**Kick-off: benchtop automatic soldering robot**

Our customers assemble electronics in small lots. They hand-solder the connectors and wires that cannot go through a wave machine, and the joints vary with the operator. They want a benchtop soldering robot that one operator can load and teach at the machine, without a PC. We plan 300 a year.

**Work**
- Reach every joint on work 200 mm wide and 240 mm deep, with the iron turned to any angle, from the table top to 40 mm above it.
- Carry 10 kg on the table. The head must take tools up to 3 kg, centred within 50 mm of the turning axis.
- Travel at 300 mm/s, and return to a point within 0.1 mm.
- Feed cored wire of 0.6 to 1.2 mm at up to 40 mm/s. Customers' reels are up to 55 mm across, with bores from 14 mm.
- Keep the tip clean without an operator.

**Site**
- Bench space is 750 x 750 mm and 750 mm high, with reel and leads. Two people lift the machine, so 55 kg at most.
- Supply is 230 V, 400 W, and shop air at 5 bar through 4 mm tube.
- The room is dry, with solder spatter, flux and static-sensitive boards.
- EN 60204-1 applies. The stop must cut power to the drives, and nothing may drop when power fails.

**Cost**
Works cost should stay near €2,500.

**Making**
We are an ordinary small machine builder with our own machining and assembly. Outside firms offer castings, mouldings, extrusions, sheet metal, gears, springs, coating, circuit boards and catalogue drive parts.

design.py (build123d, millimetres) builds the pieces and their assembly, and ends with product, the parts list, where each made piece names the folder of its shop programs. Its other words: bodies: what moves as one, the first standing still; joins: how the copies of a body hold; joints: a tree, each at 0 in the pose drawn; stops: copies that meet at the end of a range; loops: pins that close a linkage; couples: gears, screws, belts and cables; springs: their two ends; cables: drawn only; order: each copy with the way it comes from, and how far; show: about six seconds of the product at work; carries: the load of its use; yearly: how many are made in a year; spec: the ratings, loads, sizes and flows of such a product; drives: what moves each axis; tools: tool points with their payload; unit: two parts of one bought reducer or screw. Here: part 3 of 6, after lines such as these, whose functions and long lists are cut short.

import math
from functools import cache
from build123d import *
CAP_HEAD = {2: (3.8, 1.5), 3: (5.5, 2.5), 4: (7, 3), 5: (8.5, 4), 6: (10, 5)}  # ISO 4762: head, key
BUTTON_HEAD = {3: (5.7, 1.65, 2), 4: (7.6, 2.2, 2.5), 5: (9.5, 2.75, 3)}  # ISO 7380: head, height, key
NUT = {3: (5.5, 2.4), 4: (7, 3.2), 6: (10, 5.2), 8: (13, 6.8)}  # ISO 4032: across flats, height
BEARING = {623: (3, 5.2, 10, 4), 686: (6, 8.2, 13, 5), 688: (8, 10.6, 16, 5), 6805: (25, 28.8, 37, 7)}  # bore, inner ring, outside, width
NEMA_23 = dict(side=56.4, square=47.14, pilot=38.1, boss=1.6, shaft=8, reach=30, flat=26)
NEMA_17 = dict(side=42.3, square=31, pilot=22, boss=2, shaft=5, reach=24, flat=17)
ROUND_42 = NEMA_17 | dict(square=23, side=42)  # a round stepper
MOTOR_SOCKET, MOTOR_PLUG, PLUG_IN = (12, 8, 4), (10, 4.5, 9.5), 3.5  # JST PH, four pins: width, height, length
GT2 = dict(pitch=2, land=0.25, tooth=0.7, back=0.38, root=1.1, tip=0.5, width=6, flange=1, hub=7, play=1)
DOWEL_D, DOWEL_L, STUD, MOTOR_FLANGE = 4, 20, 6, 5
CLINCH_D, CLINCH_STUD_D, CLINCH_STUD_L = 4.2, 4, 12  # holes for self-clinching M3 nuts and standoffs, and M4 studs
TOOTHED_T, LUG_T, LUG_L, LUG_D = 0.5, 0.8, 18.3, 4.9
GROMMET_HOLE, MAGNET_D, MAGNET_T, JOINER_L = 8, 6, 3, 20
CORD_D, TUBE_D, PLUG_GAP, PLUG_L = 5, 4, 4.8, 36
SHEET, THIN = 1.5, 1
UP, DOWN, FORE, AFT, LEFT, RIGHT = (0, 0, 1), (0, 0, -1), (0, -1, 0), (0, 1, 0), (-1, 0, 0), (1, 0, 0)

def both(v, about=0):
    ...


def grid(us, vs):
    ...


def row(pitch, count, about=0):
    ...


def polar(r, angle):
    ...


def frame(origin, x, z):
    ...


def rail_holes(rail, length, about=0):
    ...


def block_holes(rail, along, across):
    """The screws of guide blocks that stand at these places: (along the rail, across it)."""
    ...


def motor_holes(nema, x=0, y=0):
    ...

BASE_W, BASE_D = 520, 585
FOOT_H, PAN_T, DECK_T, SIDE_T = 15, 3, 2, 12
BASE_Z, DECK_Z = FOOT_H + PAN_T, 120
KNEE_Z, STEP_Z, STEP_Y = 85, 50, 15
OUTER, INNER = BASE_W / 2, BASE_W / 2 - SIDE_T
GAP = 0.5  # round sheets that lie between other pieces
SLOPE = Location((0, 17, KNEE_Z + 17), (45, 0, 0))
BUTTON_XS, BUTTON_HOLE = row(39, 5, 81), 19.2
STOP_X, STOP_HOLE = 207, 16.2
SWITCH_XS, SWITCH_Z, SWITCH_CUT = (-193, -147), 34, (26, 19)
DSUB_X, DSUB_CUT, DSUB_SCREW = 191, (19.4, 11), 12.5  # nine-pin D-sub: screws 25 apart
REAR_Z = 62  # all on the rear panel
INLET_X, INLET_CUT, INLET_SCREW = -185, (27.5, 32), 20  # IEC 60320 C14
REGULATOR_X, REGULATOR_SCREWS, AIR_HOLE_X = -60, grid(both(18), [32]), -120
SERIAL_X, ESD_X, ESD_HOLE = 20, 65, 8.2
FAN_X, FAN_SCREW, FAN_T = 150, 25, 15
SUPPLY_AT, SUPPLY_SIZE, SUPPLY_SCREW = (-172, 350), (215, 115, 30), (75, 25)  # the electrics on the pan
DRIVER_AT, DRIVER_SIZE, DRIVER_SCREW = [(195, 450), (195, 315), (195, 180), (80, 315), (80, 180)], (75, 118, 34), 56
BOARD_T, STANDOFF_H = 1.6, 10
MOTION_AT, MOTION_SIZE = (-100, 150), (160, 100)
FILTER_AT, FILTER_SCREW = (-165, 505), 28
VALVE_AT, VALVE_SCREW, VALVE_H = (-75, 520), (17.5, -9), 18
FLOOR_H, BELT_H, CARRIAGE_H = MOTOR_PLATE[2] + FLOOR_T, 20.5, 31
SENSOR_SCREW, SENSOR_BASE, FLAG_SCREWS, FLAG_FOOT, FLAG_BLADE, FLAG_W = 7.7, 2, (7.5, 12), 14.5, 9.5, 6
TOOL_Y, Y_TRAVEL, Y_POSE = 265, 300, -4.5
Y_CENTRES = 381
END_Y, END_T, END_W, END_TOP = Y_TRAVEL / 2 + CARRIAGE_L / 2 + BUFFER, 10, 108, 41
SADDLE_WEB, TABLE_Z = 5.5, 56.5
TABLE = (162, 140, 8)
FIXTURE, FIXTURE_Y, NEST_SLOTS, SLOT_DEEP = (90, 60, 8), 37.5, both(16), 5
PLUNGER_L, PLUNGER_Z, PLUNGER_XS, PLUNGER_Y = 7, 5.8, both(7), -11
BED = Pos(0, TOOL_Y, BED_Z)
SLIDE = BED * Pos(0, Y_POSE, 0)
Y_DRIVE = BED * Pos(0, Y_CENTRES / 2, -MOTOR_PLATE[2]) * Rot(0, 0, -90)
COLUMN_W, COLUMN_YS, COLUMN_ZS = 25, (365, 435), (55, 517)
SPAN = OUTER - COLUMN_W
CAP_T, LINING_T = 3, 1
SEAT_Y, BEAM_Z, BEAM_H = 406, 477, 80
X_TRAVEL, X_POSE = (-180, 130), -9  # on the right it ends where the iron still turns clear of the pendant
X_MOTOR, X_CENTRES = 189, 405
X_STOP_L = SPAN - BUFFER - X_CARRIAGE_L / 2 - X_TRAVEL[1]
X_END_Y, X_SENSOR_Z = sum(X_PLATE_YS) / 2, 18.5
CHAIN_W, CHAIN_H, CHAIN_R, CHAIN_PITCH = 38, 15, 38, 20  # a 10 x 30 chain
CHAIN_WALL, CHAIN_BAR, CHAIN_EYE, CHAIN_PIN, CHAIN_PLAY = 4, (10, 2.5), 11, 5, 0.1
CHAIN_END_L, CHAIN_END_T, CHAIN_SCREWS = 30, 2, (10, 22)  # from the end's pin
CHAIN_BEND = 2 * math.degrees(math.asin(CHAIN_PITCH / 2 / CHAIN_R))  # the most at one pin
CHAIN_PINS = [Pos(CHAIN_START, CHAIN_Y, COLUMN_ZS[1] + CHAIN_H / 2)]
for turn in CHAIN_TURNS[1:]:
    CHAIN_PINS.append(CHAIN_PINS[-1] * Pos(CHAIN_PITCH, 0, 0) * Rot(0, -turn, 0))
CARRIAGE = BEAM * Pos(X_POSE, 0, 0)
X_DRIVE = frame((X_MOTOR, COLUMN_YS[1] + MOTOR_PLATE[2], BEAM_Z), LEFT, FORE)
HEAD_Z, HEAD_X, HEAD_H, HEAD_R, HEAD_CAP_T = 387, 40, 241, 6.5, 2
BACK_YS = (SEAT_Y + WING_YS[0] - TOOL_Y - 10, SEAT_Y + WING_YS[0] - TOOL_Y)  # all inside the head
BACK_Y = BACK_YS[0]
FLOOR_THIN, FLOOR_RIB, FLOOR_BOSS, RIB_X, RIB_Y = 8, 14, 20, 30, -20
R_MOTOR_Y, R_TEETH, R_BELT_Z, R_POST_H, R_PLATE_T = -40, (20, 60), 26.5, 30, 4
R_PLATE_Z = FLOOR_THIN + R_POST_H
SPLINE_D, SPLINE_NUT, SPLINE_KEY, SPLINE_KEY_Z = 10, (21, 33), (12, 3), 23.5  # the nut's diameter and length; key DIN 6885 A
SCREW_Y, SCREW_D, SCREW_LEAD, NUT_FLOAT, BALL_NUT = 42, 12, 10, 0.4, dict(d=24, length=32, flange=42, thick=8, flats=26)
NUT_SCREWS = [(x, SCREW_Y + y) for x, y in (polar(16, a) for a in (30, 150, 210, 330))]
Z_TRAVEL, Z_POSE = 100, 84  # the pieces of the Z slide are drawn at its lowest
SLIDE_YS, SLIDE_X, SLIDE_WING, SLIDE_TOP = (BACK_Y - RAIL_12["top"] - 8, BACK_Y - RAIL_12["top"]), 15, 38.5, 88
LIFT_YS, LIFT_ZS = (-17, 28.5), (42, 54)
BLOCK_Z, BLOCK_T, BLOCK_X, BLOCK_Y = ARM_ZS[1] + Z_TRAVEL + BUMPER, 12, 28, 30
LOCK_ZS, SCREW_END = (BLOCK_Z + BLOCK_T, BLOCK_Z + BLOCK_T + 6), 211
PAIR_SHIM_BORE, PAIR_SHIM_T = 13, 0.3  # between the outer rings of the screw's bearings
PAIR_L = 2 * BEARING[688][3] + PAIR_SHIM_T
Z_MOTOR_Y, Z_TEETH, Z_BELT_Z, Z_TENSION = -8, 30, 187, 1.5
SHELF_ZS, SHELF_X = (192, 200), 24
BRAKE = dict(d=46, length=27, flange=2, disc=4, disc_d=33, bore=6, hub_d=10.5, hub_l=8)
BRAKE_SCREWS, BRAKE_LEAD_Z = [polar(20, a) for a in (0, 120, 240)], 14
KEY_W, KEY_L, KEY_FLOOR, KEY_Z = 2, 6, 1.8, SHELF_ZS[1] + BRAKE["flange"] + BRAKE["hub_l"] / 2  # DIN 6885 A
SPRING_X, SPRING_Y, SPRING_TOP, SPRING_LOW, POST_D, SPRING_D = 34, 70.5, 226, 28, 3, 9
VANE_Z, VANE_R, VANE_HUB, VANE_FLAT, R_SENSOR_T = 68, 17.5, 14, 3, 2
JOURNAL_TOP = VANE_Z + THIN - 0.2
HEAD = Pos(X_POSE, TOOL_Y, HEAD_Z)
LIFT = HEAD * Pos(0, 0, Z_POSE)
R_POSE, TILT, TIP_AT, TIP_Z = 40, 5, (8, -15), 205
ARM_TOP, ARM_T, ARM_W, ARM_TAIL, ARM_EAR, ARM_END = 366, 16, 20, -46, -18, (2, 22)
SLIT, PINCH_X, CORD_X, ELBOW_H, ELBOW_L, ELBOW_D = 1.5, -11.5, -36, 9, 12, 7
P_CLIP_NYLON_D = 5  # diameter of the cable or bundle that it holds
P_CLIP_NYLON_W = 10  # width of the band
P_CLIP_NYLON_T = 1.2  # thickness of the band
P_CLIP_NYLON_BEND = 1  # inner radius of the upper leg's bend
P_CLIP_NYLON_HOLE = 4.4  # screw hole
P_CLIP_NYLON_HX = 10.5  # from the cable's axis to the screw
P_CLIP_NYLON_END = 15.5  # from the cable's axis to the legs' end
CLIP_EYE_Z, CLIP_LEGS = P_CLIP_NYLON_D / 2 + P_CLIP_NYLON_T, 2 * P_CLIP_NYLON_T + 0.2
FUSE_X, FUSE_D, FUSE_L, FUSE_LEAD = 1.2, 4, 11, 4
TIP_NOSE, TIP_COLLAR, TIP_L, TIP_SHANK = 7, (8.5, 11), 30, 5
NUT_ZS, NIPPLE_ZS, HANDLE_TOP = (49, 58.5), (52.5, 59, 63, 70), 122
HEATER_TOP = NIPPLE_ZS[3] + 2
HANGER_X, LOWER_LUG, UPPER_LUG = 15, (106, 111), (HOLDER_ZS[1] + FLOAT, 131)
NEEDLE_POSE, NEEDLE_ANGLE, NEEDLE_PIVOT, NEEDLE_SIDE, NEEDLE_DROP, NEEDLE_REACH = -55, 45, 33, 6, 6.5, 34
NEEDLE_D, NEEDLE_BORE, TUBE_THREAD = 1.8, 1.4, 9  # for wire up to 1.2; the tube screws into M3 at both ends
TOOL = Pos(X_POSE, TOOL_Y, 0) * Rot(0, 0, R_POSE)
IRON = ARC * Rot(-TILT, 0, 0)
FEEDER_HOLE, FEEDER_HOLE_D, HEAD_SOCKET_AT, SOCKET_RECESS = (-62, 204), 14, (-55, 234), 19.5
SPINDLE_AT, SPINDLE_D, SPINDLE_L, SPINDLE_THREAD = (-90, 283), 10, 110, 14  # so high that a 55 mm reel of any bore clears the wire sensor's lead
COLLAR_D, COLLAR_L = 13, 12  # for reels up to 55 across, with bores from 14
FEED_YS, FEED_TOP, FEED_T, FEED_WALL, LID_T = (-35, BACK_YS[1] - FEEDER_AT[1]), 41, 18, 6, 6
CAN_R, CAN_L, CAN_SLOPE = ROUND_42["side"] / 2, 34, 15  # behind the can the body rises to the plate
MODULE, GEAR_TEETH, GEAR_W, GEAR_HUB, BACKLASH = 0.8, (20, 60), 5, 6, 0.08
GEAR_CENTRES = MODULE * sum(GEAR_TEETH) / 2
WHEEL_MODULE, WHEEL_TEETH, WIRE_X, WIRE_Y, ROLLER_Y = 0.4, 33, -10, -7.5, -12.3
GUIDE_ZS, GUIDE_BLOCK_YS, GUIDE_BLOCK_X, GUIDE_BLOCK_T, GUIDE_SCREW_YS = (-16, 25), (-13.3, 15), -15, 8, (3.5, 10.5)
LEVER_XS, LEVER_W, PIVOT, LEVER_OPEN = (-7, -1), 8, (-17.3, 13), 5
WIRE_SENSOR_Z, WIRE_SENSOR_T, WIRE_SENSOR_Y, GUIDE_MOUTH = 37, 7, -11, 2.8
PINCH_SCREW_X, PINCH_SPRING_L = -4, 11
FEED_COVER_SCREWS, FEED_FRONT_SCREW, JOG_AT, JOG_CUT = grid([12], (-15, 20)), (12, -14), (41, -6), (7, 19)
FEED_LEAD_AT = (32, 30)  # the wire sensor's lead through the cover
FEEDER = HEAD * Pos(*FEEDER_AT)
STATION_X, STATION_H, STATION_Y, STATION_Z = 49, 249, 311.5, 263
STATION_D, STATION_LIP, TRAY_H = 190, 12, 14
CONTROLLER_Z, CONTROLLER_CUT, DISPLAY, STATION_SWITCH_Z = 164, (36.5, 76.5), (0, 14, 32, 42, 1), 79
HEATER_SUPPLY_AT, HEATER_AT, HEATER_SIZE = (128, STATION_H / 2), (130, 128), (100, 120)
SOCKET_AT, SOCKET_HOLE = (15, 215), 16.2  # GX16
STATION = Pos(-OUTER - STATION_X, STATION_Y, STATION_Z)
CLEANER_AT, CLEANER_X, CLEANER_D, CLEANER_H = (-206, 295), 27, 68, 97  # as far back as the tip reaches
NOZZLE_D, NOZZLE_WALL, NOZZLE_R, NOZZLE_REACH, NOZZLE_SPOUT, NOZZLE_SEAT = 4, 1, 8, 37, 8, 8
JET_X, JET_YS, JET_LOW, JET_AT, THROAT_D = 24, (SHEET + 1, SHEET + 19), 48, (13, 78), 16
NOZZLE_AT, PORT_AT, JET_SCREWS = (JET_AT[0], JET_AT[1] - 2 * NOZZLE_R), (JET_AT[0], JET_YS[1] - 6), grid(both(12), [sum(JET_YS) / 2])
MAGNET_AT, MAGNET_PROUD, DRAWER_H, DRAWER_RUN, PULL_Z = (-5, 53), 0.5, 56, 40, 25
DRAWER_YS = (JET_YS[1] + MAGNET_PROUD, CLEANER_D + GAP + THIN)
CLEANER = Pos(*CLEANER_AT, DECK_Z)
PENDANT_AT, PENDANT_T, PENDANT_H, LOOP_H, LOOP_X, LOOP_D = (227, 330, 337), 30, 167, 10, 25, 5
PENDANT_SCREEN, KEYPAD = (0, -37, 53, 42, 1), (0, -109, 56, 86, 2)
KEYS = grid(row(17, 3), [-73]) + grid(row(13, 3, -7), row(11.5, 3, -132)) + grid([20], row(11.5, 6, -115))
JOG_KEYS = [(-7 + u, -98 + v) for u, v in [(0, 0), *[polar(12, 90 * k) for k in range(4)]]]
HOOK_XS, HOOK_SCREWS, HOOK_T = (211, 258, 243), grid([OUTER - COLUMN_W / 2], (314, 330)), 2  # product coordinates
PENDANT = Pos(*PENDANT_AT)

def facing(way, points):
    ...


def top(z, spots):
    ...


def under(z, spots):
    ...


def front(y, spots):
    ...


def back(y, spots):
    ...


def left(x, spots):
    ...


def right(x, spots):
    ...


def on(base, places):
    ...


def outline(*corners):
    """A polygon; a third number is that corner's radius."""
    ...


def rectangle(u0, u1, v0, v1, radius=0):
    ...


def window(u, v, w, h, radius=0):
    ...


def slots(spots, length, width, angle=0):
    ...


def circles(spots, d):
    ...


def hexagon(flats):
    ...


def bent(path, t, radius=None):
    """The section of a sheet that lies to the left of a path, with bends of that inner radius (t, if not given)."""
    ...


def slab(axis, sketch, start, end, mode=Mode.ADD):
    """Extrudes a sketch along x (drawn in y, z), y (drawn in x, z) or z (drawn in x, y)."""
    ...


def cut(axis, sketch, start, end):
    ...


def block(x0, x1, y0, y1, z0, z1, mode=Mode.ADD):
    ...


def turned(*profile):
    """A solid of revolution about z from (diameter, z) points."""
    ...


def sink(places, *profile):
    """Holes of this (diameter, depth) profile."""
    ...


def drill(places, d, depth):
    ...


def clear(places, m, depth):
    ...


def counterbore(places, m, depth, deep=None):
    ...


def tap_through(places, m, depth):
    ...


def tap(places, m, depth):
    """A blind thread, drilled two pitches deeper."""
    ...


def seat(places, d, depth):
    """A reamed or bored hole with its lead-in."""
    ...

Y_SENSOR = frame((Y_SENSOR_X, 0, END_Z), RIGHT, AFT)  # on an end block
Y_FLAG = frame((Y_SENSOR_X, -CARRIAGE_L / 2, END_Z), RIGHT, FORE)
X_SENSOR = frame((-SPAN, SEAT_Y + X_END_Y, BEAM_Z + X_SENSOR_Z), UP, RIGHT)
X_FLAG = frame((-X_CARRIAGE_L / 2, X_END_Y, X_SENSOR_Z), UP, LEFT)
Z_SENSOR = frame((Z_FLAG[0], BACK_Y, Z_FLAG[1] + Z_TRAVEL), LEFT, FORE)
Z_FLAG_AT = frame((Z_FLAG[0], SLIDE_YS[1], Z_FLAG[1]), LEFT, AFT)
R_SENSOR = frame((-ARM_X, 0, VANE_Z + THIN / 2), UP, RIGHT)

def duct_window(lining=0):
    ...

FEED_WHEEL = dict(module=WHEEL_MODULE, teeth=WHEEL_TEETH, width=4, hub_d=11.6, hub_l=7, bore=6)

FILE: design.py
def make_waste_drawer():
    """The jet throws the solder against its tall rear wall, from which it drops in. Its front wall shields the air tube"""
    x, (y0, y1), high, bend = CLEANER_X - SHEET - GAP, DRAWER_YS, CLEANER_H - SHEET, 2 * THIN + 0.3
    with BuildPart() as drawer:
        slab("y", bent([(-x, DRAWER_H), (-x, 0), (x, 0), (x, DRAWER_H)], THIN), y0 + bend, y1 - bend)
        slab("x", bent([(y0, DRAWER_H), (y0, 0), (y1, 0), (y1, high)], THIN), *both(x - bend))
        slab("y", rectangle(*both(CLEANER_X), 2 * bend, high), y1 - THIN, y1)
        clear(back(y1, [(0, PULL_Z)]), 3, THIN)
    return drawer.part


def make_jet_block():
    """It fills the case behind the windows. The air comes in from below, and leaves by the nozzle."""
    (y0, y1), crown, riser = JET_YS, CLEANER_H - SHEET, NOZZLE_AT[1] - JET_LOW + 2
    with BuildPart() as jet:
        block(*both(JET_X), y0, y1, JET_LOW, crown)
        tap(top(crown, JET_SCREWS), 3, 6)
        sink(under(JET_LOW, [PORT_AT]), (5, 0), (5, 6), (4.2, 6), (4.2, riser), (0, riser + 0.76))  # M5 air port
        drill(front(y0, [NOZZLE_AT]), NOZZLE_D + 0.05, NOZZLE_SEAT)
        drill(front(y0, [NOZZLE_AT]), 2.5, PORT_AT[1] - y0)
        drill(front(y0, [JET_AT]), THROAT_D, y1 - y0)  # the solder flies through here into the drawer
        drill(back(y1, [MAGNET_AT]), MAGNET_D + 0.1, MAGNET_T - MAGNET_PROUD)
    return jet.part


def make_air_nozzle():
    """It reaches out of the window and turns back. The tip dips in between its mouth and the window."""
    low, high = -2 * NOZZLE_R, 0
    with BuildPart() as nozzle:
        with BuildLine(Plane.YZ):
            Line((JET_YS[0] + NOZZLE_SEAT, low), (-NOZZLE_REACH, low))
            ThreePointArc((-NOZZLE_REACH, low), (-NOZZLE_REACH - NOZZLE_R, -NOZZLE_R), (-NOZZLE_REACH, high))
            Line((-NOZZLE_REACH, high), (NOZZLE_SPOUT - NOZZLE_REACH, high))
        with BuildSketch(Plane.XZ.offset(-JET_YS[0] - NOZZLE_SEAT)):
            with Locations((0, low)):
                Circle(NOZZLE_D / 2)
                Circle(NOZZLE_D / 2 - NOZZLE_WALL, mode=Mode.SUBTRACT)
        sweep()
    return nozzle.part


def make_pendant_hook():
    face, rest, nose = COLUMN_YS[0], PENDANT_AT[2] + LOOP_H, PENDANT_AT[1] + 9
    with BuildPart() as hook:
        slab("x", bent([(face, HOOK_SCREWS[0][1] - 8), (face, rest), (nose, rest), (nose, rest + 6)], HOOK_T), HOOK_XS[0], HOOK_XS[2])
        slab("y", rectangle(HOOK_XS[2] - 5, HOOK_XS[1], HOOK_SCREWS[0][1] - 8, HOOK_SCREWS[1][1] + 8, 0), face - HOOK_T, face)
        clear(back(face, HOOK_SCREWS), 4, HOOK_T)
    return hook.part


# ================================================================ standard parts
def shank(m, length):
    return [(m, 0), (m, -length + 0.12 * m), (0.76 * m, -length), (0, -length)]


@cache
def cap_screw(m, length):
    head, key = CAP_HEAD[m]
    with BuildPart() as screw:
        add(turned((0, m), (head - 0.15 * m, m), (head, 0.9 * m), (head, 0), *shank(m, length)))
        cut("z", hexagon(key), 0.45 * m, m)
    return screw.part


@cache
def button_screw(m, length):
    head, height, key = BUTTON_HEAD[m]
    with BuildPart() as screw:
        add(turned((0, height), (0.5 * head, height), (0.9 * head, 0.45 * height), (head, 0.15 * height), (head, 0), *shank(m, length)))
        cut("z", hexagon(key), 0.4 * height, height)
    return screw.part


@cache
def set_screw(m, length):
    with BuildPart() as screw:
        add(turned((0, 0), *shank(m, length)))
        cut("z", hexagon(m / 2), -0.4 * m, 0)
    return screw.part


@cache
def thumb_screw(length):
    with BuildPart() as screw:
        add(turned((0, 7.5), (11, 7.5), (12, 7), (12, 5), (6, 5), (6, 0), *shank(3, length)))
    return screw.part


@cache
def shoulder_screw(length, thread):
    """A 4 mm shoulder over an M3 thread; the origin is where the shoulder seats."""
    with BuildPart() as screw:
        add(turned((0, length + 3), (7, length + 3), (7, length), (3.97, length), (3.97, 0), *shank(3, thread)))
        cut("z", hexagon(2), length + 1, length + 3)
    return screw.part


@cache
def nut(m, flats=None, height=None):
    with BuildPart() as hexagonal:
        slab("z", hexagon(flats or NUT[m][0]), 0, height or NUT[m][1])
        cut("z", circles([(0, 0)], m), 0, height or NUT[m][1])
    return hexagonal.part


@cache
def ring(bore, outside, height):
    with BuildPart() as plain:
        add(turned((bore, 0), (outside, 0), (outside, height), (bore, height)))
    return plain.part


@cache
def clip(groove, outside, t, gap):
    with BuildPart() as retaining:
        add(ring(groove, outside, t))
        block(0, outside, -gap / 2, gap / 2, 0, t, Mode.SUBTRACT)
    return retaining.part


def inner_ring(size):
    bore, between, outside, width = BEARING[size]
    return ring(bore, between, width)


def outer_ring(size):
    bore, between, outside, width = BEARING[size]
    return ring(between, outside, width)


def make_dowel():
    with BuildPart() as pin:
        add(turned((0, 0), (DOWEL_D - 0.8, 0), (DOWEL_D, 0.4), (DOWEL_D, DOWEL_L - 0.4), (DOWEL_D - 0.8, DOWEL_L), (0, DOWEL_L)))
    return pin.part


def make_nyloc_nut():
    with BuildPart() as locking:
        add(nut(3))
        add(turned((3, NUT[3][1]), (5.2, NUT[3][1]), (4.4, 4), (3, 4)))
    return locking.part


def make_clinch_nut():
    with BuildPart() as clinch:
        add(turned((3, -0.9), (CLINCH_D, -0.9), (CLINCH_D, 0), (6.3, 0), (6.3, 1.5), (3, 1.5)))
    return clinch.part


def make_clinch_stud():
    with BuildPart() as stud:
        add(turned((0, 0), (CLINCH_STUD_D, 0), (CLINCH_STUD_D, CLINCH_STUD_L - 0.5), (3.1, CLINCH_STUD_L), (0, CLINCH_STUD_L)))
    return stud.part


def make_magnet():
    with BuildPart() as magnet:
        slab("z", circles([(0, 0)], MAGNET_D), 0, MAGNET_T)
    return magnet.part


def make_ball_plunger():
    with BuildPart() as plunger:
        add(set_screw(3, PLUNGER_L))
        with Locations((0, 0, 0.35 - PLUNGER_L)):
            Sphere(0.75)
    return plunger.part


def parallel_key(length, width):
    with BuildPart() as key:
        slab("x", slots([(0, 0)], length, width, 90), 0, width)
    return key.part


def pillar(length):
    with BuildPart() as hexagonal:
        slab("z", hexagon(7), 0, length)
        add(turned((0, 0), *shank(4, STUD)))
        drill(top(length, [(0, 0)]), 4, 9)
    return hexagonal.part


def buffer(size):
    with BuildPart() as rubber:
        add(turned((0, size), (size - 1, size), (size, size - 0.5), (size, 0), *shank(4, STUD)))
    return rubber.part


def make_foot():
    with BuildPart() as foot:
        add(turned((0, -FOOT_H), (25, -FOOT_H), (30, 0), (8, 0), (8, 19), (6.5, 20), (0, 20)))
    return foot.part


def make_spring_post():
    with BuildPart() as post:
        slab("z", hexagon(5), 0, 1.2)
        add(turned((0, 12.1), (4.5, 12.1), (4.5, 11.3), (POST_D, 11.3), *shank(3, STUD)))
    return post.part


# ================================================================ bought drive parts
def stepper(nema, length):
    """The origin lies on the mounting face, and the shaft points up."""
    half, d, spots, large = nema["side"] / 2, nema["shaft"], motor_holes(nema), nema is NEMA_23

    def octagon(c):
        return outline(*[(s * u, s * v) for s in (1, -1) for u, v in ((half, c - half), (half, half - c), (half - c, half), (c - half, half))])

    with BuildPart() as case:
        if nema is ROUND_42:
            slab("z", circles([(0, 0)], nema["side"]), -length, 0)
        else:
            slab("z", window(0, 0, 2 * half, 2 * half, 4) if large else octagon(3), -MOTOR_FLANGE, 0)
            slab("z", octagon(16 if large else 6), 8 - length, -MOTOR_FLANGE)
            slab("z", octagon(16 if large else 3), -length, 8 - length)
        slab("z", circles([(0, 0)], nema["pilot"]), 0, nema["boss"])
        if not large:  # the socket, on -x
            mouth = -half - MOTOR_SOCKET[2]
            slab("x", window(0, MOTOR_SOCKET[1] / 2 - length, *MOTOR_SOCKET[:2]), mouth, 1 - half)
            cut("x", window(0, MOTOR_SOCKET[1] / 2 - length, *MOTOR_PLUG[:2]), mouth, mouth + PLUG_IN)
        drill(top(0, spots), 5.1 if large else 3, MOTOR_FLANGE if large else 4.5)
        add(turned((0, nema["boss"]), (d + 0.1, nema["boss"]), (d + 0.1, -7.9), (2.5 * d + 0.2, -7.9), (2.5 * d + 0.2, 7.9 - length), (0, 7.9 - length)), mode=Mode.SUBTRACT)
    return case.part


def rotor(nema, length):
    d, reach = nema["shaft"], nema["reach"]
    with BuildPart() as shaft:
        add(turned((0, reach), (d - 0.8, reach), (d, reach - 0.4), (d, -8), (2.5 * d, -8), (2.5 * d, 8 - length), (0, 8 - length)))
        block(d / 2 - 0.5, d, -d, d, reach - nema["flat"], reach, Mode.SUBTRACT)  # the flat
    return shaft.part


def make_motor_plug():
    with BuildPart() as plug:
        slab("z", window(0, 0, *MOTOR_PLUG[:2]), 0, MOTOR_PLUG[2])
    return plug.part


def make_brake():
    """Friction plate, armature and coil. Its springs clamp the disc whenever the coil has no current."""
    d, length, low, bore = BRAKE["d"], BRAKE["length"], BRAKE["flange"] + BRAKE["disc"], BRAKE["hub_d"] + 1
    with BuildPart() as brake:
        add(ring(bore, d, BRAKE["flange"]))
        slab("z", circles(BRAKE_SCREWS, 5), BRAKE["flange"], low)
        add(turned((bore, low), (d - 1, low), (d - 1, low + 2.5), (d, low + 2.5), (d, length - 0.5), (d - 1, length), (bore, length)))
        drill(top(length, BRAKE_SCREWS), 3.2, length)
    return brake.part


def make_brake_disc():
    low = BRAKE["flange"]
    with BuildPart() as disc:
        slab("z", circles([(0, 0)], BRAKE["disc_d"]), low + 0.05, low + BRAKE["disc"] - 0.05)
        slab("z", circles([(0, 0)], BRAKE["hub_d"]), low, low + BRAKE["hub_l"])
        drill(under(low, [(0, 0)]), BRAKE["bore"], BRAKE["hub_l"])
        block(0, BRAKE["bore"] / 2 + 1, *both(KEY_W / 2), low, low + BRAKE["hub_l"], Mode.SUBTRACT)
    return disc.part


def pitch_r(belt, teeth):
    return teeth * belt["pitch"] / (2 * math.pi)


def pulley(belt, teeth, bore, hub_d):
    """The middle of the belt lies on z = 0, the hub under it, and the set screws on +x and +y."""
    tip, half, step = pitch_r(belt, teeth) - belt["land"], (belt["width"] + belt["play"]) / 2, 360 / teeth
    root, wide, narrow = tip - belt["tooth"] - 0.1, (math.degrees((belt["root"] / 2 + 0.1) / tip)), math.degrees((belt["tip"] / 2 + 0.1) / tip)
    face, end = half + belt["flange"], half + belt["flange"] + belt["hub"]
    with BuildPart() as wheel:
        slab("z", outline(*[polar(r, k * step + a) for k in range(teeth) for r, a in ((tip, -wide), (root, -narrow), (root, narrow), (tip, wide))]), -half, half)
        for z in (-face, half):
            slab("z", circles([(0, 0)], round(2 * tip + 4)), z, z + belt["flange"])
        slab("z", circles([(0, 0)], hub_d), -end, -face)
        drill(top(face, [(0, 0)]), bore, face + end)
        tap_through(hub_holes(belt, hub_d), 3, hub_d / 2)
    return wheel.part


def hub_screw(belt):
    return -(belt["width"] + belt["play"] + belt["hub"]) / 2 - belt["flange"]


def hub_holes(belt, hub_d):
    return right(hub_d / 2, [(0, hub_screw(belt))]) + back(hub_d / 2, [(0, hub_screw(belt))])


def toothed_belt(belt, teeth, centres):
    """Round a wheel at the origin and a wheel on +x; a tooth lies on -x."""
    r0, r1 = (pitch_r(belt, count) for count in teeth)
    lean = math.asin((r1 - r0) / centres)
    first, run = r0 * (math.pi / 2 - lean), centres * math.cos(lean)
    half = first + run + r1 * (math.pi / 2 + lean)
    count = round(2 * half / belt["pitch"])

    def point(s, inward):
        way, s = (1, abs(s)) if 0 <= s <= half else (-1, abs(s) if s < 0 else 2 * half - s)
        along = min(max(s - first, 0), run)
        angle = math.pi - min(s, first) / r0 - max(s - first - run, 0) / r1
        r = r0 + (r1 - r0) * along / run - inward
        return centres * along / run + r * math.cos(angle), way * r * math.sin(angle)

    deep = belt["land"] + belt["tooth"]
    tooth = ((-belt["root"] / 2, belt["land"]), (-belt["tip"] / 2, deep), (belt["tip"] / 2, deep), (belt["root"] / 2, belt["land"]))
    marks = [point(s, -belt["back"]) for s in (-first, 0, first, first + run, half, 2 * half - first - run)]
    with BuildLine() as edge:
        ThreePointArc(*marks[:3])
        Line(*marks[2:4])
        ThreePointArc(*marks[3:])
        Line(marks[5], marks[0])
    inside = Wire.make_polygon([point(k * 2 * half / count + s, inward) for k in range(count) for s, inward in tooth])
    with BuildPart() as loop:
        extrude(Face(Wire(edge.edges()), [inside]), amount=belt["width"] / 2, both=True)
    return loop.part


def rail_section(rail, play=0):
    w, h = rail["w"] / 2 + play, rail["h"]
    edge = [(w, 0), (w, 0.58 * h - play), (w - 0.08 * rail["w"], 0.72 * h), (w, 0.86 * h + play), (w, h + play)]
    return outline(*edge, *[(-y, z) for y, z in edge[::-1]])


def guide_rail(rail, length):
    hole, bore, deep = rail["hole"]
    with BuildPart() as bar:
        slab("x", rail_section(rail), *both(length / 2))
        sink(top(rail["h"], grid(rail_holes(rail, length), [0])), (bore, 0), (bore, deep), (hole, deep), (hole, rail["h"]), (0, rail["h"]))
    return bar.part

def guide_block(rail):
    length, steel, width = rail["block"]
    with BuildPart() as runner:
        block(*both(steel / 2), *both(width / 2), rail["gap"], rail["top"])
        block(*both(length / 2), *both(width / 2 - 0.3), rail["gap"], rail["top"] - 0.5)
        cut("x", rail_section(rail, 0.03), -length, length)
        tap_through(top(rail["top"], block_holes(rail, [0], [0])), rail["m"], rail["deep"])
    return runner.part


def make_ball_screw():
    """It hangs from its bearings; its lower end is free."""
    foot, pair, d = FLOOR_THIN + 1, BLOCK_Z + BLOCK_T - PAIR_L, BEARING[686][0]
    with BuildPart() as screw:
        add(turned((0, foot), (SCREW_D - 1, foot), (SCREW_D, foot + 0.5), (SCREW_D, pair - 4), (10.5, pair - 4), (10.5, pair), (8, pair), (8, LOCK_ZS[1]), (d, LOCK_ZS[1]), (d, SCREW_END - 0.5), (d - 1, SCREW_END), (0, SCREW_END)))
        block(-d, d, -d, 0.5 - d / 2, *both(GT2["hub"] / 2, Z_BELT_Z + hub_screw(GT2)), Mode.SUBTRACT)  # the pulley's flat
        cut("x", slots([(0, KEY_Z)], KEY_L, KEY_W, 90), KEY_FLOOR, d)
    return screw.part


def make_ball_nut():
    t = BALL_NUT["thick"]
    with BuildPart() as ball_nut:
        slab("z", circles([(0, 0)], BALL_NUT["flange"]), -t, 0)
        block(-BALL_NUT["flange"], BALL_NUT["flange"], *both(BALL_NUT["flats"] / 2), -t, 0, Mode.INTERSECT)
        slab("z", circles([(0, 0)], BALL_NUT["d"]), 0, BALL_NUT["length"] - t)
        drill(under(-t, [(0, 0)]), SCREW_D + 0.06, BALL_NUT["length"])
        counterbore(under(-t, [(x, y - SCREW_Y) for x, y in NUT_SCREWS]), 4, t)
    return ball_nut.part


def make_bearing_shim():
    """It parts the outer rings, so that the lock nut preloads the pair to 60 N. It is picked from 0.3 to 0.7, so that the retainer clamps the outer rings."""
    return ring(PAIR_SHIM_BORE, BEARING[688][2], PAIR_SHIM_T)


def make_lock_nut():
    with BuildPart() as lock:
        add(ring(8, 10.5, 2))
        with Locations((0, 0, 2)):
            add(nut(8, 12, LOCK_ZS[1] - LOCK_ZS[0] - 2))
    return lock.part


def spline_section(d):
    with BuildSketch() as section:
        Circle(d / 2)
        with Locations((0, d / 2), (0, -d / 2)):
            Circle(1, mode=Mode.SUBTRACT)  # the ball tracks
    return section.sketch


def make_spline_shaft():
    """The ball tracks run out through its lower end, over which the nut slides on."""
    low, shoulder = ARM_TOP - ARM_T - HEAD_Z - Z_POSE, LIFT_ZS[1] - 2 * BEARING[688][3]
    with BuildPart() as shaft:
        slab("z", spline_section(SPLINE_D), low, shoulder)
        slab("z", circles([(0, 0)], 8), shoulder, JOURNAL_TOP)
        cut("z", Rot(0, 0, R_POSE) * rectangle(-SPLINE_D, 0.5 - SPLINE_D / 2, -4, 4), low, low + ARM_T)  # the clamp's flat
        block(VANE_FLAT, SPLINE_D, -4, 4, VANE_Z - 1, JOURNAL_TOP, Mode.SUBTRACT)  # the vane's flat
        drill(top(JOURNAL_TOP, [(0, 0)]), 4, 10)
    return shaft.part


def make_spline_nut():
    """The plain cylindrical nut of a 10 mm ball spline, with its keyway on +x."""
    d, length = SPLINE_NUT
    with BuildPart() as nut_body:
        slab("z", circles([(0, 0)], d), *both(length / 2))
        cut("z", spline_section(SPLINE_D + 0.06), *both(length / 2))
        cut("x", slots([(0, 0)], *SPLINE_KEY, 90), (d - SPLINE_KEY[1]) / 2, d)
    return nut_body.part


def make_home_sensor():
    with BuildPart() as sensor:
        slab("z", window(0, 0, 20, 6, 1), 0, SENSOR_BASE)
        block(-5, 5, -3, 3, SENSOR_BASE, 10)
        block(-2, 2, -3, 3, 2.5, 10, Mode.SUBTRACT)
        clear(top(SENSOR_BASE, grid(both(SENSOR_SCREW), [0])), 2, SENSOR_BASE)
    return sensor.part


def make_wire_sensor():
    """It sees the wire move, and so tells both an empty reel and a jam."""
    with BuildPart() as sensor:
        block(GUIDE_BLOCK_X, 0, WIRE_SENSOR_Y, GUIDE_BLOCK_YS[1], *both(WIRE_SENSOR_T / 2))
        seat(top(WIRE_SENSOR_T / 2, [(WIRE_X, WIRE_Y)]), 2, WIRE_SENSOR_T)
        clear(left(GUIDE_BLOCK_X, grid(GUIDE_SCREW_YS, [0])), 3, -GUIDE_BLOCK_X)
    return sensor.part


def chain_cheeks(x0, x1, eye=False, pin=False):
    """An eye at x0 and a pin at x1. Neighbours butt when straight, and the notch between them shuts at the chain's radius, toward +z."""
    h, outer = CHAIN_H / 2, CHAIN_W / 2
    inner, middle, notch = outer - CHAIN_WALL, outer - CHAIN_WALL / 2, h * math.tan(math.radians(CHAIN_BEND / 2))
    with BuildPart() as cheeks:
        slab("y", outline((x0, -h), (x1, -h), (x1, 0), (x1 - notch, h), (x0 + notch, h), (x0, 0)), inner, outer)
        if eye:
            cut("y", circles([(x0, 0)], CHAIN_EYE + 2 * CHAIN_PLAY), inner, middle + CHAIN_PLAY)
            slab("y", circles([(x0, 0)], CHAIN_EYE), middle + CHAIN_PLAY, outer)
            cut("y", circles([(x0, 0)], CHAIN_PIN + CHAIN_PLAY), middle, outer)
        if pin:
            cut("y", circles([(x1, 0)], CHAIN_EYE + 2 * CHAIN_PLAY), middle, outer)
            slab("y", circles([(x1, 0)], CHAIN_EYE), inner, middle)
            slab("y", circles([(x1, 0)], CHAIN_PIN), middle, outer)
        mirror(about=Plane.XZ)
    return cheeks.part


@cache
def make_chain_link():
    with BuildPart() as link:
        add(chain_cheeks(0, CHAIN_PITCH, eye=True, pin=True))
        for s in (-1, 1):
            block(*both(CHAIN_BAR[0] / 2, CHAIN_PITCH / 2), *both(CHAIN_W / 2 - CHAIN_WALL), s * CHAIN_H / 2, s * (CHAIN_H / 2 - CHAIN_BAR[1]))
    return link.part


def chain_end(hand):
    """The end with pins (-1) has its floor on the outside of the bend, the end with eyes (1) on the inside."""
    floor = hand * CHAIN_H / 2
    with BuildPart() as end:
        add(chain_cheeks(*sorted((0, hand * CHAIN_END_L)), eye=hand > 0, pin=hand < 0))
        block(hand * CHAIN_END_T * 2, hand * (CHAIN_END_L - CHAIN_END_T * 1.5), *both(CHAIN_W / 2 - CHAIN_WALL), floor, floor - hand * CHAIN_END_T)
        clear(chain_screws(hand), 3, CHAIN_END_T)
    return end.part


def chain_screws(hand):
    return facing((0, 0, -hand), [(hand * x, 0, hand * (CHAIN_H / 2 - CHAIN_END_T)) for x in CHAIN_SCREWS])


# ================================================================ bought parts of the iron
def make_heater():
    low, high = TIP_COLLAR[1], NIPPLE_ZS[3]
    with BuildPart() as heater:
        add(turned((TIP_SHANK, low), (8, low), (8, high), (10.6, high), (10.6, HEATER_TOP), (0, HEATER_TOP), (0, 17.5), (2, 17.5), (2, TIP_L + 1), (TIP_SHANK, TIP_L + 1)))
        drill(top(HEATER_TOP, [(FUSE_X, 0)]), 1, FUSE_LEAD)  # the coil's crimp terminal
    return heater.part


def make_tip():
    """Copper, plated with iron all over, in which the coil makes the heat; its nose is tinned."""
    with BuildPart() as tip:
        add(turned((0, 0), (1.2, 0), (5.4, TIP_NOSE - 0.5), (5.4, TIP_COLLAR[0]), (7.6, TIP_COLLAR[0]), (7.6, TIP_COLLAR[1]), (TIP_SHANK - 0.05, TIP_COLLAR[1]), (TIP_SHANK - 0.05, TIP_L - 0.4), (TIP_SHANK - 0.85, TIP_L), (2.2, TIP_L), (2.2, 17), (0, 16.6)))
    return tip.part


def make_thermal_fuse():
    with BuildPart() as fuse:
        add(turned((0, -FUSE_LEAD), (1, -FUSE_LEAD), (1, 0), (FUSE_D, 0), (FUSE_D, FUSE_L - 2), (1, FUSE_L), (1, FUSE_L + FUSE_LEAD), (0, FUSE_L + FUSE_LEAD)))
    return fuse.part


def make_cord_elbow():
    with BuildPart() as elbow:
        slab("z", circles([(0, 0)], 7.5), -10, 0)
        slab("z", circles([(0, 0)], 9), 0, ELBOW_H + 4.5)
        slab("x", circles([(0, ELBOW_H)], ELBOW_D), -ELBOW_L, 0)
        drill(under(-10, [(0, 0)]), CORD_D + 0.2, 10 + ELBOW_H + CORD_D / 2)
        drill(left(-ELBOW_L, [(0, ELBOW_H)]), CORD_D + 0.2, ELBOW_L)
    return elbow.part


def make_p_clip_nylon_band():
    r, b = P_CLIP_NYLON_D / 2 + P_CLIP_NYLON_T / 2, P_CLIP_NYLON_BEND + P_CLIP_NYLON_T / 2  # to the middle of the band: the loop, the upper leg's bend
    zl, zu = r + P_CLIP_NYLON_T / 2, 1.5 * P_CLIP_NYLON_T + 0.2
    fall = math.asin((zl - zu - b) / (r + b))
    xb = (r + b) * math.cos(fall)
    deg = math.degrees(fall)
    with BuildPart() as band:
        with BuildLine(Plane.XZ) as path:
            Line((P_CLIP_NYLON_END, P_CLIP_NYLON_T / 2), (0, P_CLIP_NYLON_T / 2))
            CenterArc((0, zl), r, -90, -270 - deg)
            CenterArc((xb, zu + b), b, 180 - deg, 90 + deg)
            Line((xb, zu), (P_CLIP_NYLON_END, zu))
        with BuildSketch(Plane(origin=(P_CLIP_NYLON_END, 0, P_CLIP_NYLON_T / 2), x_dir=(0, 1, 0), z_dir=(-1, 0, 0))):
            Rectangle(P_CLIP_NYLON_W, P_CLIP_NYLON_T)
        sweep(path=path.line)
        with Locations((P_CLIP_NYLON_HX, 0)):
            Cylinder(P_CLIP_NYLON_HOLE / 2, 10, mode=Mode.SUBTRACT)
        fillet(band.edges().filter_by(Axis.Z).group_by(Axis.X)[-1], 0.4 * P_CLIP_NYLON_W)  # the legs' rounded ends
    return band.part


def make_needle():
    return ring(NEEDLE_BORE, NEEDLE_D, NEEDLE_REACH - 6.1)


# ================================================================ bought controls: the panel's face is z = 0
def make_push_button():
    with BuildPart() as button:
        add(turned((0, 2), (14, 2), (14, 0.6), (15.5, 0.6), (15.5, 2), (20, 2), (22, 0.8), (22, 0), (19, 0), (19, -16), (17, -16), (17, -30), (0, -30)))
        for x in both(4):
            block(*both(0.3, x), -1.4, 1.4, -37, -30)
    return button.part


def make_stop_switch():
    with BuildPart() as switch:
        add(turned((0, 5), (20, 5), (20, 0), (16, 0), (16, -12), (15.6, -12), (15.6, -28), (0, -28)))
        drill(top(5, [(0, 0)]), 10, 8)
        for x, y in grid(both(4), both(3)):
            block(*both(0.3, x), *both(1.4, y), -35, -28)
    return switch.part


def make_stop_mushroom():
    with BuildPart() as mushroom:
        add(turned((0, 1), (10, 1), (10, 9), (18, 9), (18, 13), (30, 14), (30, 23), (0, 23)))
        with BuildSketch(Plane.XZ):
            with BuildLine():
                RadiusArc((0, 27), (15, 23), 30)
                Polyline((15, 23), (0, 23), (0, 27))
            make_face()
        revolve(axis=Axis.Z)
    return mushroom.part


def snap_in(cutout, rim, t, depth):
    """A case that snaps into a cut-out in the panel."""
    w, h = cutout
    with BuildPart() as case:
        slab("z", window(0, 0, w + 2 * rim, h + 2 * rim, 1), 0, t)
        block(*both(w / 2 - 0.1), *both(h / 2 - 0.1), -depth, 0)
        for s in (-1, 1):
            slab("y", outline((s * (w / 2 - 0.2), -SHEET), (s * (w / 2 + 0.4), -SHEET), (s * (w / 2 - 0.2), -9)), *both(h / 6))
            block(s * (w / 2 - 1.5), s * (w / 2 - 0.9), *both(h / 2), -depth + 1, -0.2, Mode.SUBTRACT)  # the catch's arm
    return case.part


def rocker_case(cutout):
    w, h = cutout
    with BuildPart() as case:
        add(snap_in(cutout, 1.5, 2, 13))
        block(*both(w * 0.35), *both(h * 0.35), 0, 2, Mode.SUBTRACT)
        for y in both(h / 4):
            block(-2.4, 2.4, *both(0.4, y), -20, -13)
    return case.part


def make_rocker():
    w, h = (0.35 * size for size in SWITCH_CUT)
    with BuildPart() as rocker:
        slab("y", outline((-w, 0), (w, 0), (w, 5), (0, 2.8), (-w, 2.4)), -h, h)
    return rocker.part


def make_jog_switch():
    w, h = JOG_CUT
    with BuildPart() as switch:
        add(rocker_case(JOG_CUT))
        block(-2.4, 2.4, *both(0.4), -20, -13)  # the common terminal
        slab("x", outline((-0.35 * h, 0), (0.35 * h, 0), (0.35 * h, 4.5), (0, 2.8), (-0.35 * h, 4.5)), *both(0.35 * w))
    return switch.part


def make_temperature_controller():
    with BuildPart() as controller:
        add(snap_in(CONTROLLER_CUT, 2.25, 4, 55))
        cut("z", window(*DISPLAY), 3, 4)
        add(make_display(), mode=Mode.SUBTRACT)
        for u, v in grid(row(11, 3), (-17, -29)):
            slab("z", window(u, v, 8, 7, 1.5), 4, 4.8)
    return controller.part


def make_display():
    with BuildPart() as glass:
        slab("z", window(*DISPLAY), 3, 3.8)
        slab("z", window(*DISPLAY[:2], DISPLAY[2] + 2, DISPLAY[3] + 2), 2.2, 3)  # its rim lies behind the bezel
    return glass.part


def dsub_shell(grow=0):
    return outline((-7.4 - grow, -4 - grow, 2), (7.4 + grow, -4 - grow, 2), (8.6 + grow, 4 + grow, 2), (-8.6 - grow, 4 + grow, 2))


def make_dsub_socket():
    with BuildPart() as socket:
        slab("z", window(0, 0, 31, 12.5, 1), -SHEET - 4, -SHEET)
        slab("z", dsub_shell(), -SHEET, 5)
        block(-9.5, 9.5, -5, 5, -12, -SHEET - 4)
        drill(top(5, grid(row(2.77, 5), [1.4]) + grid(row(2.77, 4), [-1.4])), 1.1, 4)
        tap_through(top(-SHEET, grid(both(DSUB_SCREW), [0])), 3, 4)
    return socket.part


def make_jack_post():
    with BuildPart() as post:
        slab("z", hexagon(4.75), 0, PLUG_GAP)
        add(turned((0, 0), *shank(3, 5)))
        drill(top(PLUG_GAP, [(0, 0)]), 2.8, 3.5)
    return post.part


def make_dsub_plug():
    with BuildPart() as plug:
        slab("z", dsub_shell(0.6), 0.5, PLUG_GAP)
        slab("y", outline((-15.5, PLUG_GAP), (15.5, PLUG_GAP), (15.5, 14), (9, 14), (9, 26, 3), (5, PLUG_L), (-5, PLUG_L), (-9, 26, 3), (-9, 14), (-15.5, 14)), -7.5, 7.5)
        slab("z", circles(grid(both(DSUB_SCREW), [0]), 5.5), 14, 30)  # captive thumb screws
        cut("z", dsub_shell(), 0, 5)
        drill(top(PLUG_L, [(0, 0)]), 6.2, 10)
    return plug.part


def make_mains_inlet():
    w, h = INLET_CUT
    with BuildPart() as inlet:
        slab("z", outline((-25, -5, 3), (-15, -18, 2), (15, -18, 2), (25, -5, 3), (25, 5, 3), (15, 18, 2), (-15, 18, 2), (-25, 5, 3)), 0, 3)
        slab("z", window(0, 0, w - 0.4, h - 0.4, 1.2), -18, 0)
        cut("z", outline((-12, -3), (12, -3), (12, 8), (7, 13), (-7, 13), (-12, 8)), -14, 3)  # IEC 60320 C14
        cut("z", window(0, -10, 24, 8), 2, 3)  # fuse drawer
        for x, y in ((-7, 3), (0, 7), (7, 3)):
            block(*both(1, x), *both(2, y), -24, -2)
        clear(top(3, grid(both(INLET_SCREW), [0])), 3, 3)
    return inlet.part


def make_esd_socket():
    with BuildPart() as socket:
        add(turned((4, 2.5), (11, 2.5), (11, 0), (8, 0), (8, -14), (0, -14), (0, -13), (4, -13)))
        block(-2.4, 2.4, *both(0.4), -22, -14)
    return socket.part


def make_iron_socket():
    with BuildPart() as socket:
        add(turned((12.5, 10), (16, 10), (16, -SHEET), (19, -SHEET), (19, -4), (12, -4), (12, -8), (0, -8), (0, 0), (12.5, 0)))
    return socket.part


def make_iron_plug():
    with BuildPart() as plug:
        add(turned((0, 0.5), (12.3, 0.5), (12.3, 10), (16, 10), (16, 4), (18.5, 4), (18.5, 14), (15, 14), (15, 28), (10, 34), (CORD_D + 0.2, 34), (CORD_D + 0.2, 20), (0, 20)))
    return plug.part


def make_fan():
    """It hangs behind the panel."""
    with BuildPart() as fan:
        slab("z", window(0, 0, 60, 60, 4), -FAN_T, 0)
        drill(top(0, [(0, 0)]), 57, FAN_T)
        for angle in (45, 135):
            slab("z", slots([(0, 0)], 60, 3, angle), -FAN_T, -13)
        slab("z", circles([(0, 0)], 24), -FAN_T, -13)
        slab("z", circles([(0, 0)], 8), -13, -4)
        clear(top(0, grid(both(FAN_SCREW), both(FAN_SCREW))), 3, FAN_T)
    return fan.part


def make_fan_wheel():
    with BuildPart() as wheel:
        add(turned((0, -1.5), (24, -1.5), (24, -12.5), (8.1, -12.5), (8.1, -3.9), (0, -3.9)))
        with Locations(*[Rot(0, 0, 360 * k / 7) * Pos(19, 0, -7) * Rot(45, 0, 0) for k in range(7)]):
            Box(16.5, 13, 0.8)
    return wheel.part


def make_air_regulator():
    """Its bracket lies on z = 0, and y is up."""
    with BuildPart() as regulator:
        block(-23, 23, 10, 37, 0, 2)
        block(-14, 14, -12, 14, 2, 30)
        for d, y0, y1 in ((20, 14, 42), (24, -42, -12)):
            slab("y", circles([(0, 16)], d), y0, y1)
        slab("x", circles([(0, 16)], 11), -28, 28)  # push-in ports
        drill(left(-28, [(0, 16)]) + right(28, [(0, 16)]), TUBE_D, 12)
        clear(top(2, REGULATOR_SCREWS), 3, 2)
    return regulator.part


def grommet(bore, hole, t):
    lip, flange = hole + 4, 1.8 if hole < 10 else 2
    with BuildPart() as rubber:
        with Locations((0, 0, flange / 2), (0, 0, -t - flange / 2)):
            Cylinder(lip / 2, flange)
        fillet(rubber.edges().filter_by(GeomType.CIRCLE), 0.4 * flange)
        slab("z", circles([(0, 0)], hole), -t, 0)
        drill(top(flange, [(0, 0)]), bore, t + 2 * flange)
    return rubber.part


def make_edge_guard():
    with BuildPart() as guard:
        slab("z", duct_window(), 0, CAP_T)
        slab("z", duct_window(-LINING_T), CAP_T, CAP_T + LINING_T)
        cut("z", duct_window(LINING_T), 0, CAP_T + LINING_T)
    return guard.part


def make_air_fitting():
    with BuildPart() as fitting:
        slab("z", hexagon(10), 0, 4)
        add(turned((0, 16.7), (9, 16.7), (9, 15.5), (6, 15.5), (6, 14.5), (9.8, 14.5), (9.8, 4), (5, 4), (5, -4), (0, -4)))
        sink(top(16.7, [(0, 0)]), (TUBE_D, 0), (TUBE_D, 15), (2.5, 15), (2.5, 21), (0, 21))
    return fitting.part


# ================================================================ bought units on the pan: they stand on z = 0
def make_power_supply():
    length, width, height = SUPPLY_SIZE
    with BuildPart() as supply:
        block(*both(width / 2), *both(length / 2), 0, height)
        block(*both(width / 2 - 1.5), -length / 2, 16 - length / 2, 14, height, Mode.SUBTRACT)  # terminals
        drill(top(14, grid(row(9.5, 9), [8 - length / 2])), 6, 2)
        cut("z", slots(grid(row(12, 8), row(60, 3, 10)), 44, 4, 90), height - 1, height)
        tap_through(under(0, grid(both(SUPPLY_SCREW[1]), both(SUPPLY_SCREW[0]))), 4, 5)
    return supply.part


def make_stepper_driver():
    width, length, height = DRIVER_SIZE
    with BuildPart() as driver:
        block(*both(width / 2), *both(length / 2), 0, 3)
        block(12 - width / 2, width / 2, *both(length / 2 - 7), 3, height)
        for y0, y1 in ((-45, -10), (10, 45)):  # plugs for the signals, and for the supply and the motor
            block(-width / 2, 12 - width / 2, y0, y1, 8, 22)
        clear(top(3, grid([0], both(DRIVER_SCREW))), 3, 3)
    return driver.part


def make_mains_filter():
    with BuildPart() as can:
        slab("z", slots([(0, 0)], 2 * FILTER_SCREW + 12, 12), 0, 1)
        slab("z", window(0, 0, 44, 36, 3), 0, 26)
        for x in both(10):
            block(*both(3, x), -26, 26, 17.6, 18.4)
        clear(top(1, grid(both(FILTER_SCREW), [0])), 3, 1)
    return can.part


def make_air_valve():
    with BuildPart() as valve:
        block(-22, 22, -13.5, 13.5, 0, VALVE_H)
        block(22, 72, -11, 11, 0, 28)  # the coil
        slab("y", circles([(0, VALVE_H / 2)], 11), -26, 26)  # push-in ports
        drill(front(-26, [(0, VALVE_H / 2)]) + back(26, [(0, VALVE_H / 2)]), TUBE_D, 12)
        clear(top(VALVE_H, grid(both(VALVE_SCREW[0]), [VALVE_SCREW[1]])), 3, VALVE_H)
    return valve.part


def make_earth_lug():
    with BuildPart() as lug:
        add(ring(4.3, 8.5, LUG_T))
        block(3, 9, -2, 2, 0, LUG_T)
        slab("x", circles([(0, LUG_D / 2)], LUG_D), 7.8, LUG_L)
    return lug.part


# ================================================================ teach pendant
def make_pendant():
    edge = [(36, 0, 4), (46, -9, 6), (46, -62, 12), (34, -92, 12), (34, -PENDANT_H, 7)]
    with BuildPart() as shell:
        slab("y", outline(*edge, *[(-x, z, r) for x, z, r in edge[::-1]]), 0, PENDANT_T)
        fillet(shell.edges().filter_by(Plane.XZ), 3)
        cut("y", window(*PENDANT_SCREEN), 0, 1.5)
        add(make_pendant_keypad(), mode=Mode.SUBTRACT)
        drill(top(0, grid(both(LOOP_X), [PENDANT_T / 2])), LOOP_D, 8)
        slab("z", Pos(0, PENDANT_T / 2) * dsub_shell(), -PENDANT_H - 5, -PENDANT_H)
    return shell.part


def make_pendant_screen():
    with BuildPart() as screen:
        slab("y", window(*PENDANT_SCREEN), 0.7, 1.5)
    return screen.part


def make_pendant_keypad():
    with BuildPart() as keypad:
        slab("y", window(*KEYPAD), 2, 3)
        with BuildSketch() as keys:
            with Locations(*KEYS):
                RectangleRounded(10.5, 8, 1.5)
            with Locations(*JOG_KEYS):
                Circle(4.5)
        slab("y", keys.sketch, -1.5, 2)
    return keypad.part


def make_pendant_loop():
    high = LOOP_H + LOOP_D / 2
    with BuildPart() as loop:
        with BuildLine():
            FilletPolyline((-LOOP_X, 0, -8), (-LOOP_X, 0, high), (LOOP_X, 0, high), (LOOP_X, 0, -8), radius=8)
        with BuildSketch(Plane.XY.offset(-8)):
            with Locations((-LOOP_X, 0)):
                Circle(LOOP_D / 2)
        sweep()
    return loop.part


# ================================================================ where the pieces stand
OVER, HALF_TURN = Rot(180, 0, 0), Rot(0, 0, 180)
DRIVES = [Y_DRIVE, X_DRIVE]
CLAMPS = [Y_DRIVE * Pos(Y_CENTRES / 2 - Y_POSE, 0, 0), X_DRIVE * Pos(X_MOTOR - X_POSE, 0, 0)]
PULLEYS = [drive * Pos(0, 0, BELT_H) for drive in DRIVES]
IDLERS = [pulley_at * Pos(centres, 0, 0) for pulley_at, centres in zip(PULLEYS, (Y_CENTRES, X_CENTRES))]
IDLER_PINS = [idler * Pos(0, 0, FLOOR_H - BELT_H) for idler in IDLERS]
ENDS = [BED * turn * Pos(0, -END_Y, 0) for turn in (Pos(), HALF_TURN)]
TABLE_AT = SLIDE * Pos(0, 0, TABLE_Z)
FIXTURE_AT = TABLE_AT * Pos(0, FIXTURE_Y, TABLE[2])
COLUMNS = [Pos(x, 0, 0) for x in both(OUTER - COLUMN_W / 2)]
CAPS = [column_at * Pos(0, 0, COLUMN_ZS[1]) for column_at in COLUMNS]
X_STRIP = Pos(0, COLUMN_YS[0] - SHEET, BEAM_Z)
X_BUFFERS = right(-SPAN, [(SEAT_Y + X_END_Y, BEAM_Z)]) + left(SPAN - X_STOP_L, [(SEAT_Y + X_END_Y, BEAM_Z)])
CHAIN_FEET = [on(CHAIN_PINS[0], chain_screws(-1)), on(CHAIN_PINS[-1], chain_screws(1))]
SENSORS = [ENDS[0] * Y_SENSOR, X_SENSOR, HEAD * Z_SENSOR, LIFT * R_SENSOR]
FLAGS = [SLIDE * Y_FLAG, CARRIAGE * X_FLAG, LIFT * Z_FLAG_AT]
SCREW = HEAD * Pos(0, SCREW_Y, 0)
BRAKE_AT = SCREW * Pos(0, 0, SHELF_ZS[1])
Z_MOTOR = HEAD * Pos(0, Z_MOTOR_Y, SHELF_ZS[1]) * OVER
Z_PULLEYS = [HEAD * Pos(0, y, Z_BELT_Z) * Rot(0, 0, turn) for y, turn in ((Z_MOTOR_Y, 90), (SCREW_Y, -90))]
R_MOTOR = HEAD * Pos(0, R_MOTOR_Y, R_PLATE_Z + R_PLATE_T) * OVER
R_PULLEYS = [HEAD * Pos(0, y, R_BELT_Z) * Rot(0, 0, 90) * OVER for y in (R_MOTOR_Y, 0)]
R_TURN = Rot(0, 0, 90)
SPLINE_NUT_AT = HEAD * R_TURN * Pos(0, 0, SPLINE_KEY_Z)
RETAINERS = [SCREW * Pos(0, 0, BLOCK_Z + BLOCK_T), LIFT * Pos(0, 0, LIFT_ZS[1]) * Rot(0, 0, 90)]
POSTS = on(HEAD, front(BACK_Y, [(SPRING_X, SPRING_TOP)])) + on(LIFT, back(SLIDE_YS[1], [(SPRING_X, SPRING_LOW)]))
BALANCE = LIFT * Pos(SPRING_X, SPRING_Y, SPRING_LOW + POST_D / 2)
SHAFT_CLAMP = TOOL * Pos(0, 0, ARM_TOP)
CORD_CLIP = SHAFT_CLAMP * frame((CORD_X, SLIT / 2, -ARM_T / 2 - P_CLIP_NYLON_HX), UP, FORE)
CLIP_SCREW = on(CORD_CLIP, top(CLIP_LEGS, [(P_CLIP_NYLON_HX, 0)]))
ELBOW = IRON * Pos(0, 0, HANDLE_TOP)
FLOAT_AT = IRON * Pos(HANGER_X, 0, LOWER_LUG[1])
FEED_SHAFT = FEEDER * frame((0, 0, 0), DOWN, RIGHT)
FEED_GEARS = [FEEDER * frame((FEED_WALL + 0.5 + GEAR_HUB, 0, z), way, RIGHT) * Rot(0, 0, turn) for z, way, turn in ((-GEAR_CENTRES, UP, 180 / GEAR_TEETH[0]), (0, DOWN, 0))]
FEED_MOTOR = FEEDER * frame((FEED_T + LID_T, 0, -GEAR_CENTRES), UP, LEFT)
MOTOR_PLUGS = [motor * frame((PLUG_IN - MOTOR_SOCKET[2] - size["side"] / 2, 0, MOTOR_SOCKET[1] / 2 - length), AFT, LEFT)
               for motor, size, length in ((Z_MOTOR, NEMA_17, 40), (R_MOTOR, NEMA_17, 40), (FEED_MOTOR * HALF_TURN, ROUND_42, CAN_L))]
WHEEL_AT = FEED_SHAFT * Pos(0, 0, WIRE_X + FEED_WHEEL["width"] / 2) * OVER
KNOB_AT = FEED_SHAFT * Pos(0, 0, -22)
GUIDE_BLOCKS = [FEEDER * Pos(0, 0, z) for z in GUIDE_ZS]
WIRE_SENSOR = FEEDER * Pos(0, 0, WIRE_SENSOR_Z)
OUTLET, INLET = (guide * Pos(WIRE_X, WIRE_Y, 0) * turn * Pos(0, 0, GUIDE_BLOCK_T / 2) for guide, turn in zip(GUIDE_BLOCKS, (OVER, Pos())))
ROLLER, LEVER_PIVOT = on(FEEDER, left(LEVER_XS[0] - 1, [(ROLLER_Y, 0)]) + left(LEVER_XS[1], [PIVOT]))
PINCH_AT = FEEDER * front(GUIDE_BLOCK_YS[0] - LEVER_W, [(PINCH_SCREW_X, GUIDE_ZS[0])])[0]
FEEDER_PLATE = HEAD * Pos(0, BACK_YS[1], 0)
SPINDLE = FEEDER_PLATE * frame((SPINDLE_AT[0], -COLLAR_L, SPINDLE_AT[1]), UP, FORE)
COLLARS = [SPINDLE * Pos(0, 0, z) for z in (-COLLAR_L, SPINDLE_L)]
JOINERS = on(HEAD, top(178, [(-33.5, 69)]) + top(140, [(-33, 34)]) + front(33, [(-35.5, SHELF_ZS[1] + BRAKE_LEAD_Z)])) + on(FEEDER, top(16, [FEED_LEAD_AT]))  # Z sensor, R sensor, brake, wire sensor
TRAYS = [STATION, STATION * Pos(0, 0, STATION_H) * Rot(0, 180, 0)]
HEATER_SUPPLY = STATION * frame((SHEET - STATION_X, *HEATER_SUPPLY_AT), AFT, RIGHT)
HEATER_BOARD = STATION * frame((STATION_X - STANDOFF_H, *HEATER_AT), FORE, LEFT)
CONTROLLER = STATION * frame((0, -SHEET, CONTROLLER_Z), RIGHT, FORE)
IRON_SOCKETS = on(STATION, back(STATION_D, [SOCKET_AT])) + on(FEEDER_PLATE, front(0, [HEAD_SOCKET_AT]))
SWITCHES = [frame((x, STEP_Y, SWITCH_Z), RIGHT, FORE) for x in SWITCH_XS] + [STATION * frame((0, -SHEET, STATION_SWITCH_Z), RIGHT, FORE)]
BUTTONS, STOP = [SLOPE * Pos(x, 0, 0) for x in BUTTON_XS], SLOPE * Pos(STOP_X, 0, 0)
MAINS_INLET, REGULATOR, SERIAL, ESD, FAN = (frame((x, BASE_D, REAR_Z), LEFT, AFT) for x in (INLET_X, REGULATOR_X, SERIAL_X, ESD_X, FAN_X))
DSUBS = [frame((DSUB_X, STEP_Y, SWITCH_Z), RIGHT, FORE), SERIAL]
PLUGS = [DSUBS[0], PENDANT * Pos(0, PENDANT_T / 2, -PENDANT_H) * Rot(0, 180, 0)]
PAN = Pos(0, 0, BASE_Z)
MOTION_BOARD = Pos(*MOTION_AT, FOOT_H + STANDOFF_H)
AIR_FITTING, DECK_GROMMET = on(CLEANER, under(JET_LOW, [PORT_AT]) + top(0, [PORT_AT]))
GROMMETS = back(BASE_D, [(AIR_HOLE_X, REAR_Z)]) + on(FEEDER, top(FEED_TOP + SHEET, [FEED_LEAD_AT]))
DRAWER = CLEANER * Pos(0, 0, SHEET)
DRAWER_PULL = on(DRAWER, back(DRAWER_YS[1], [(0, PULL_Z)]))
NOZZLE = CLEANER * Pos(JET_AT[0], 0, JET_AT[1])
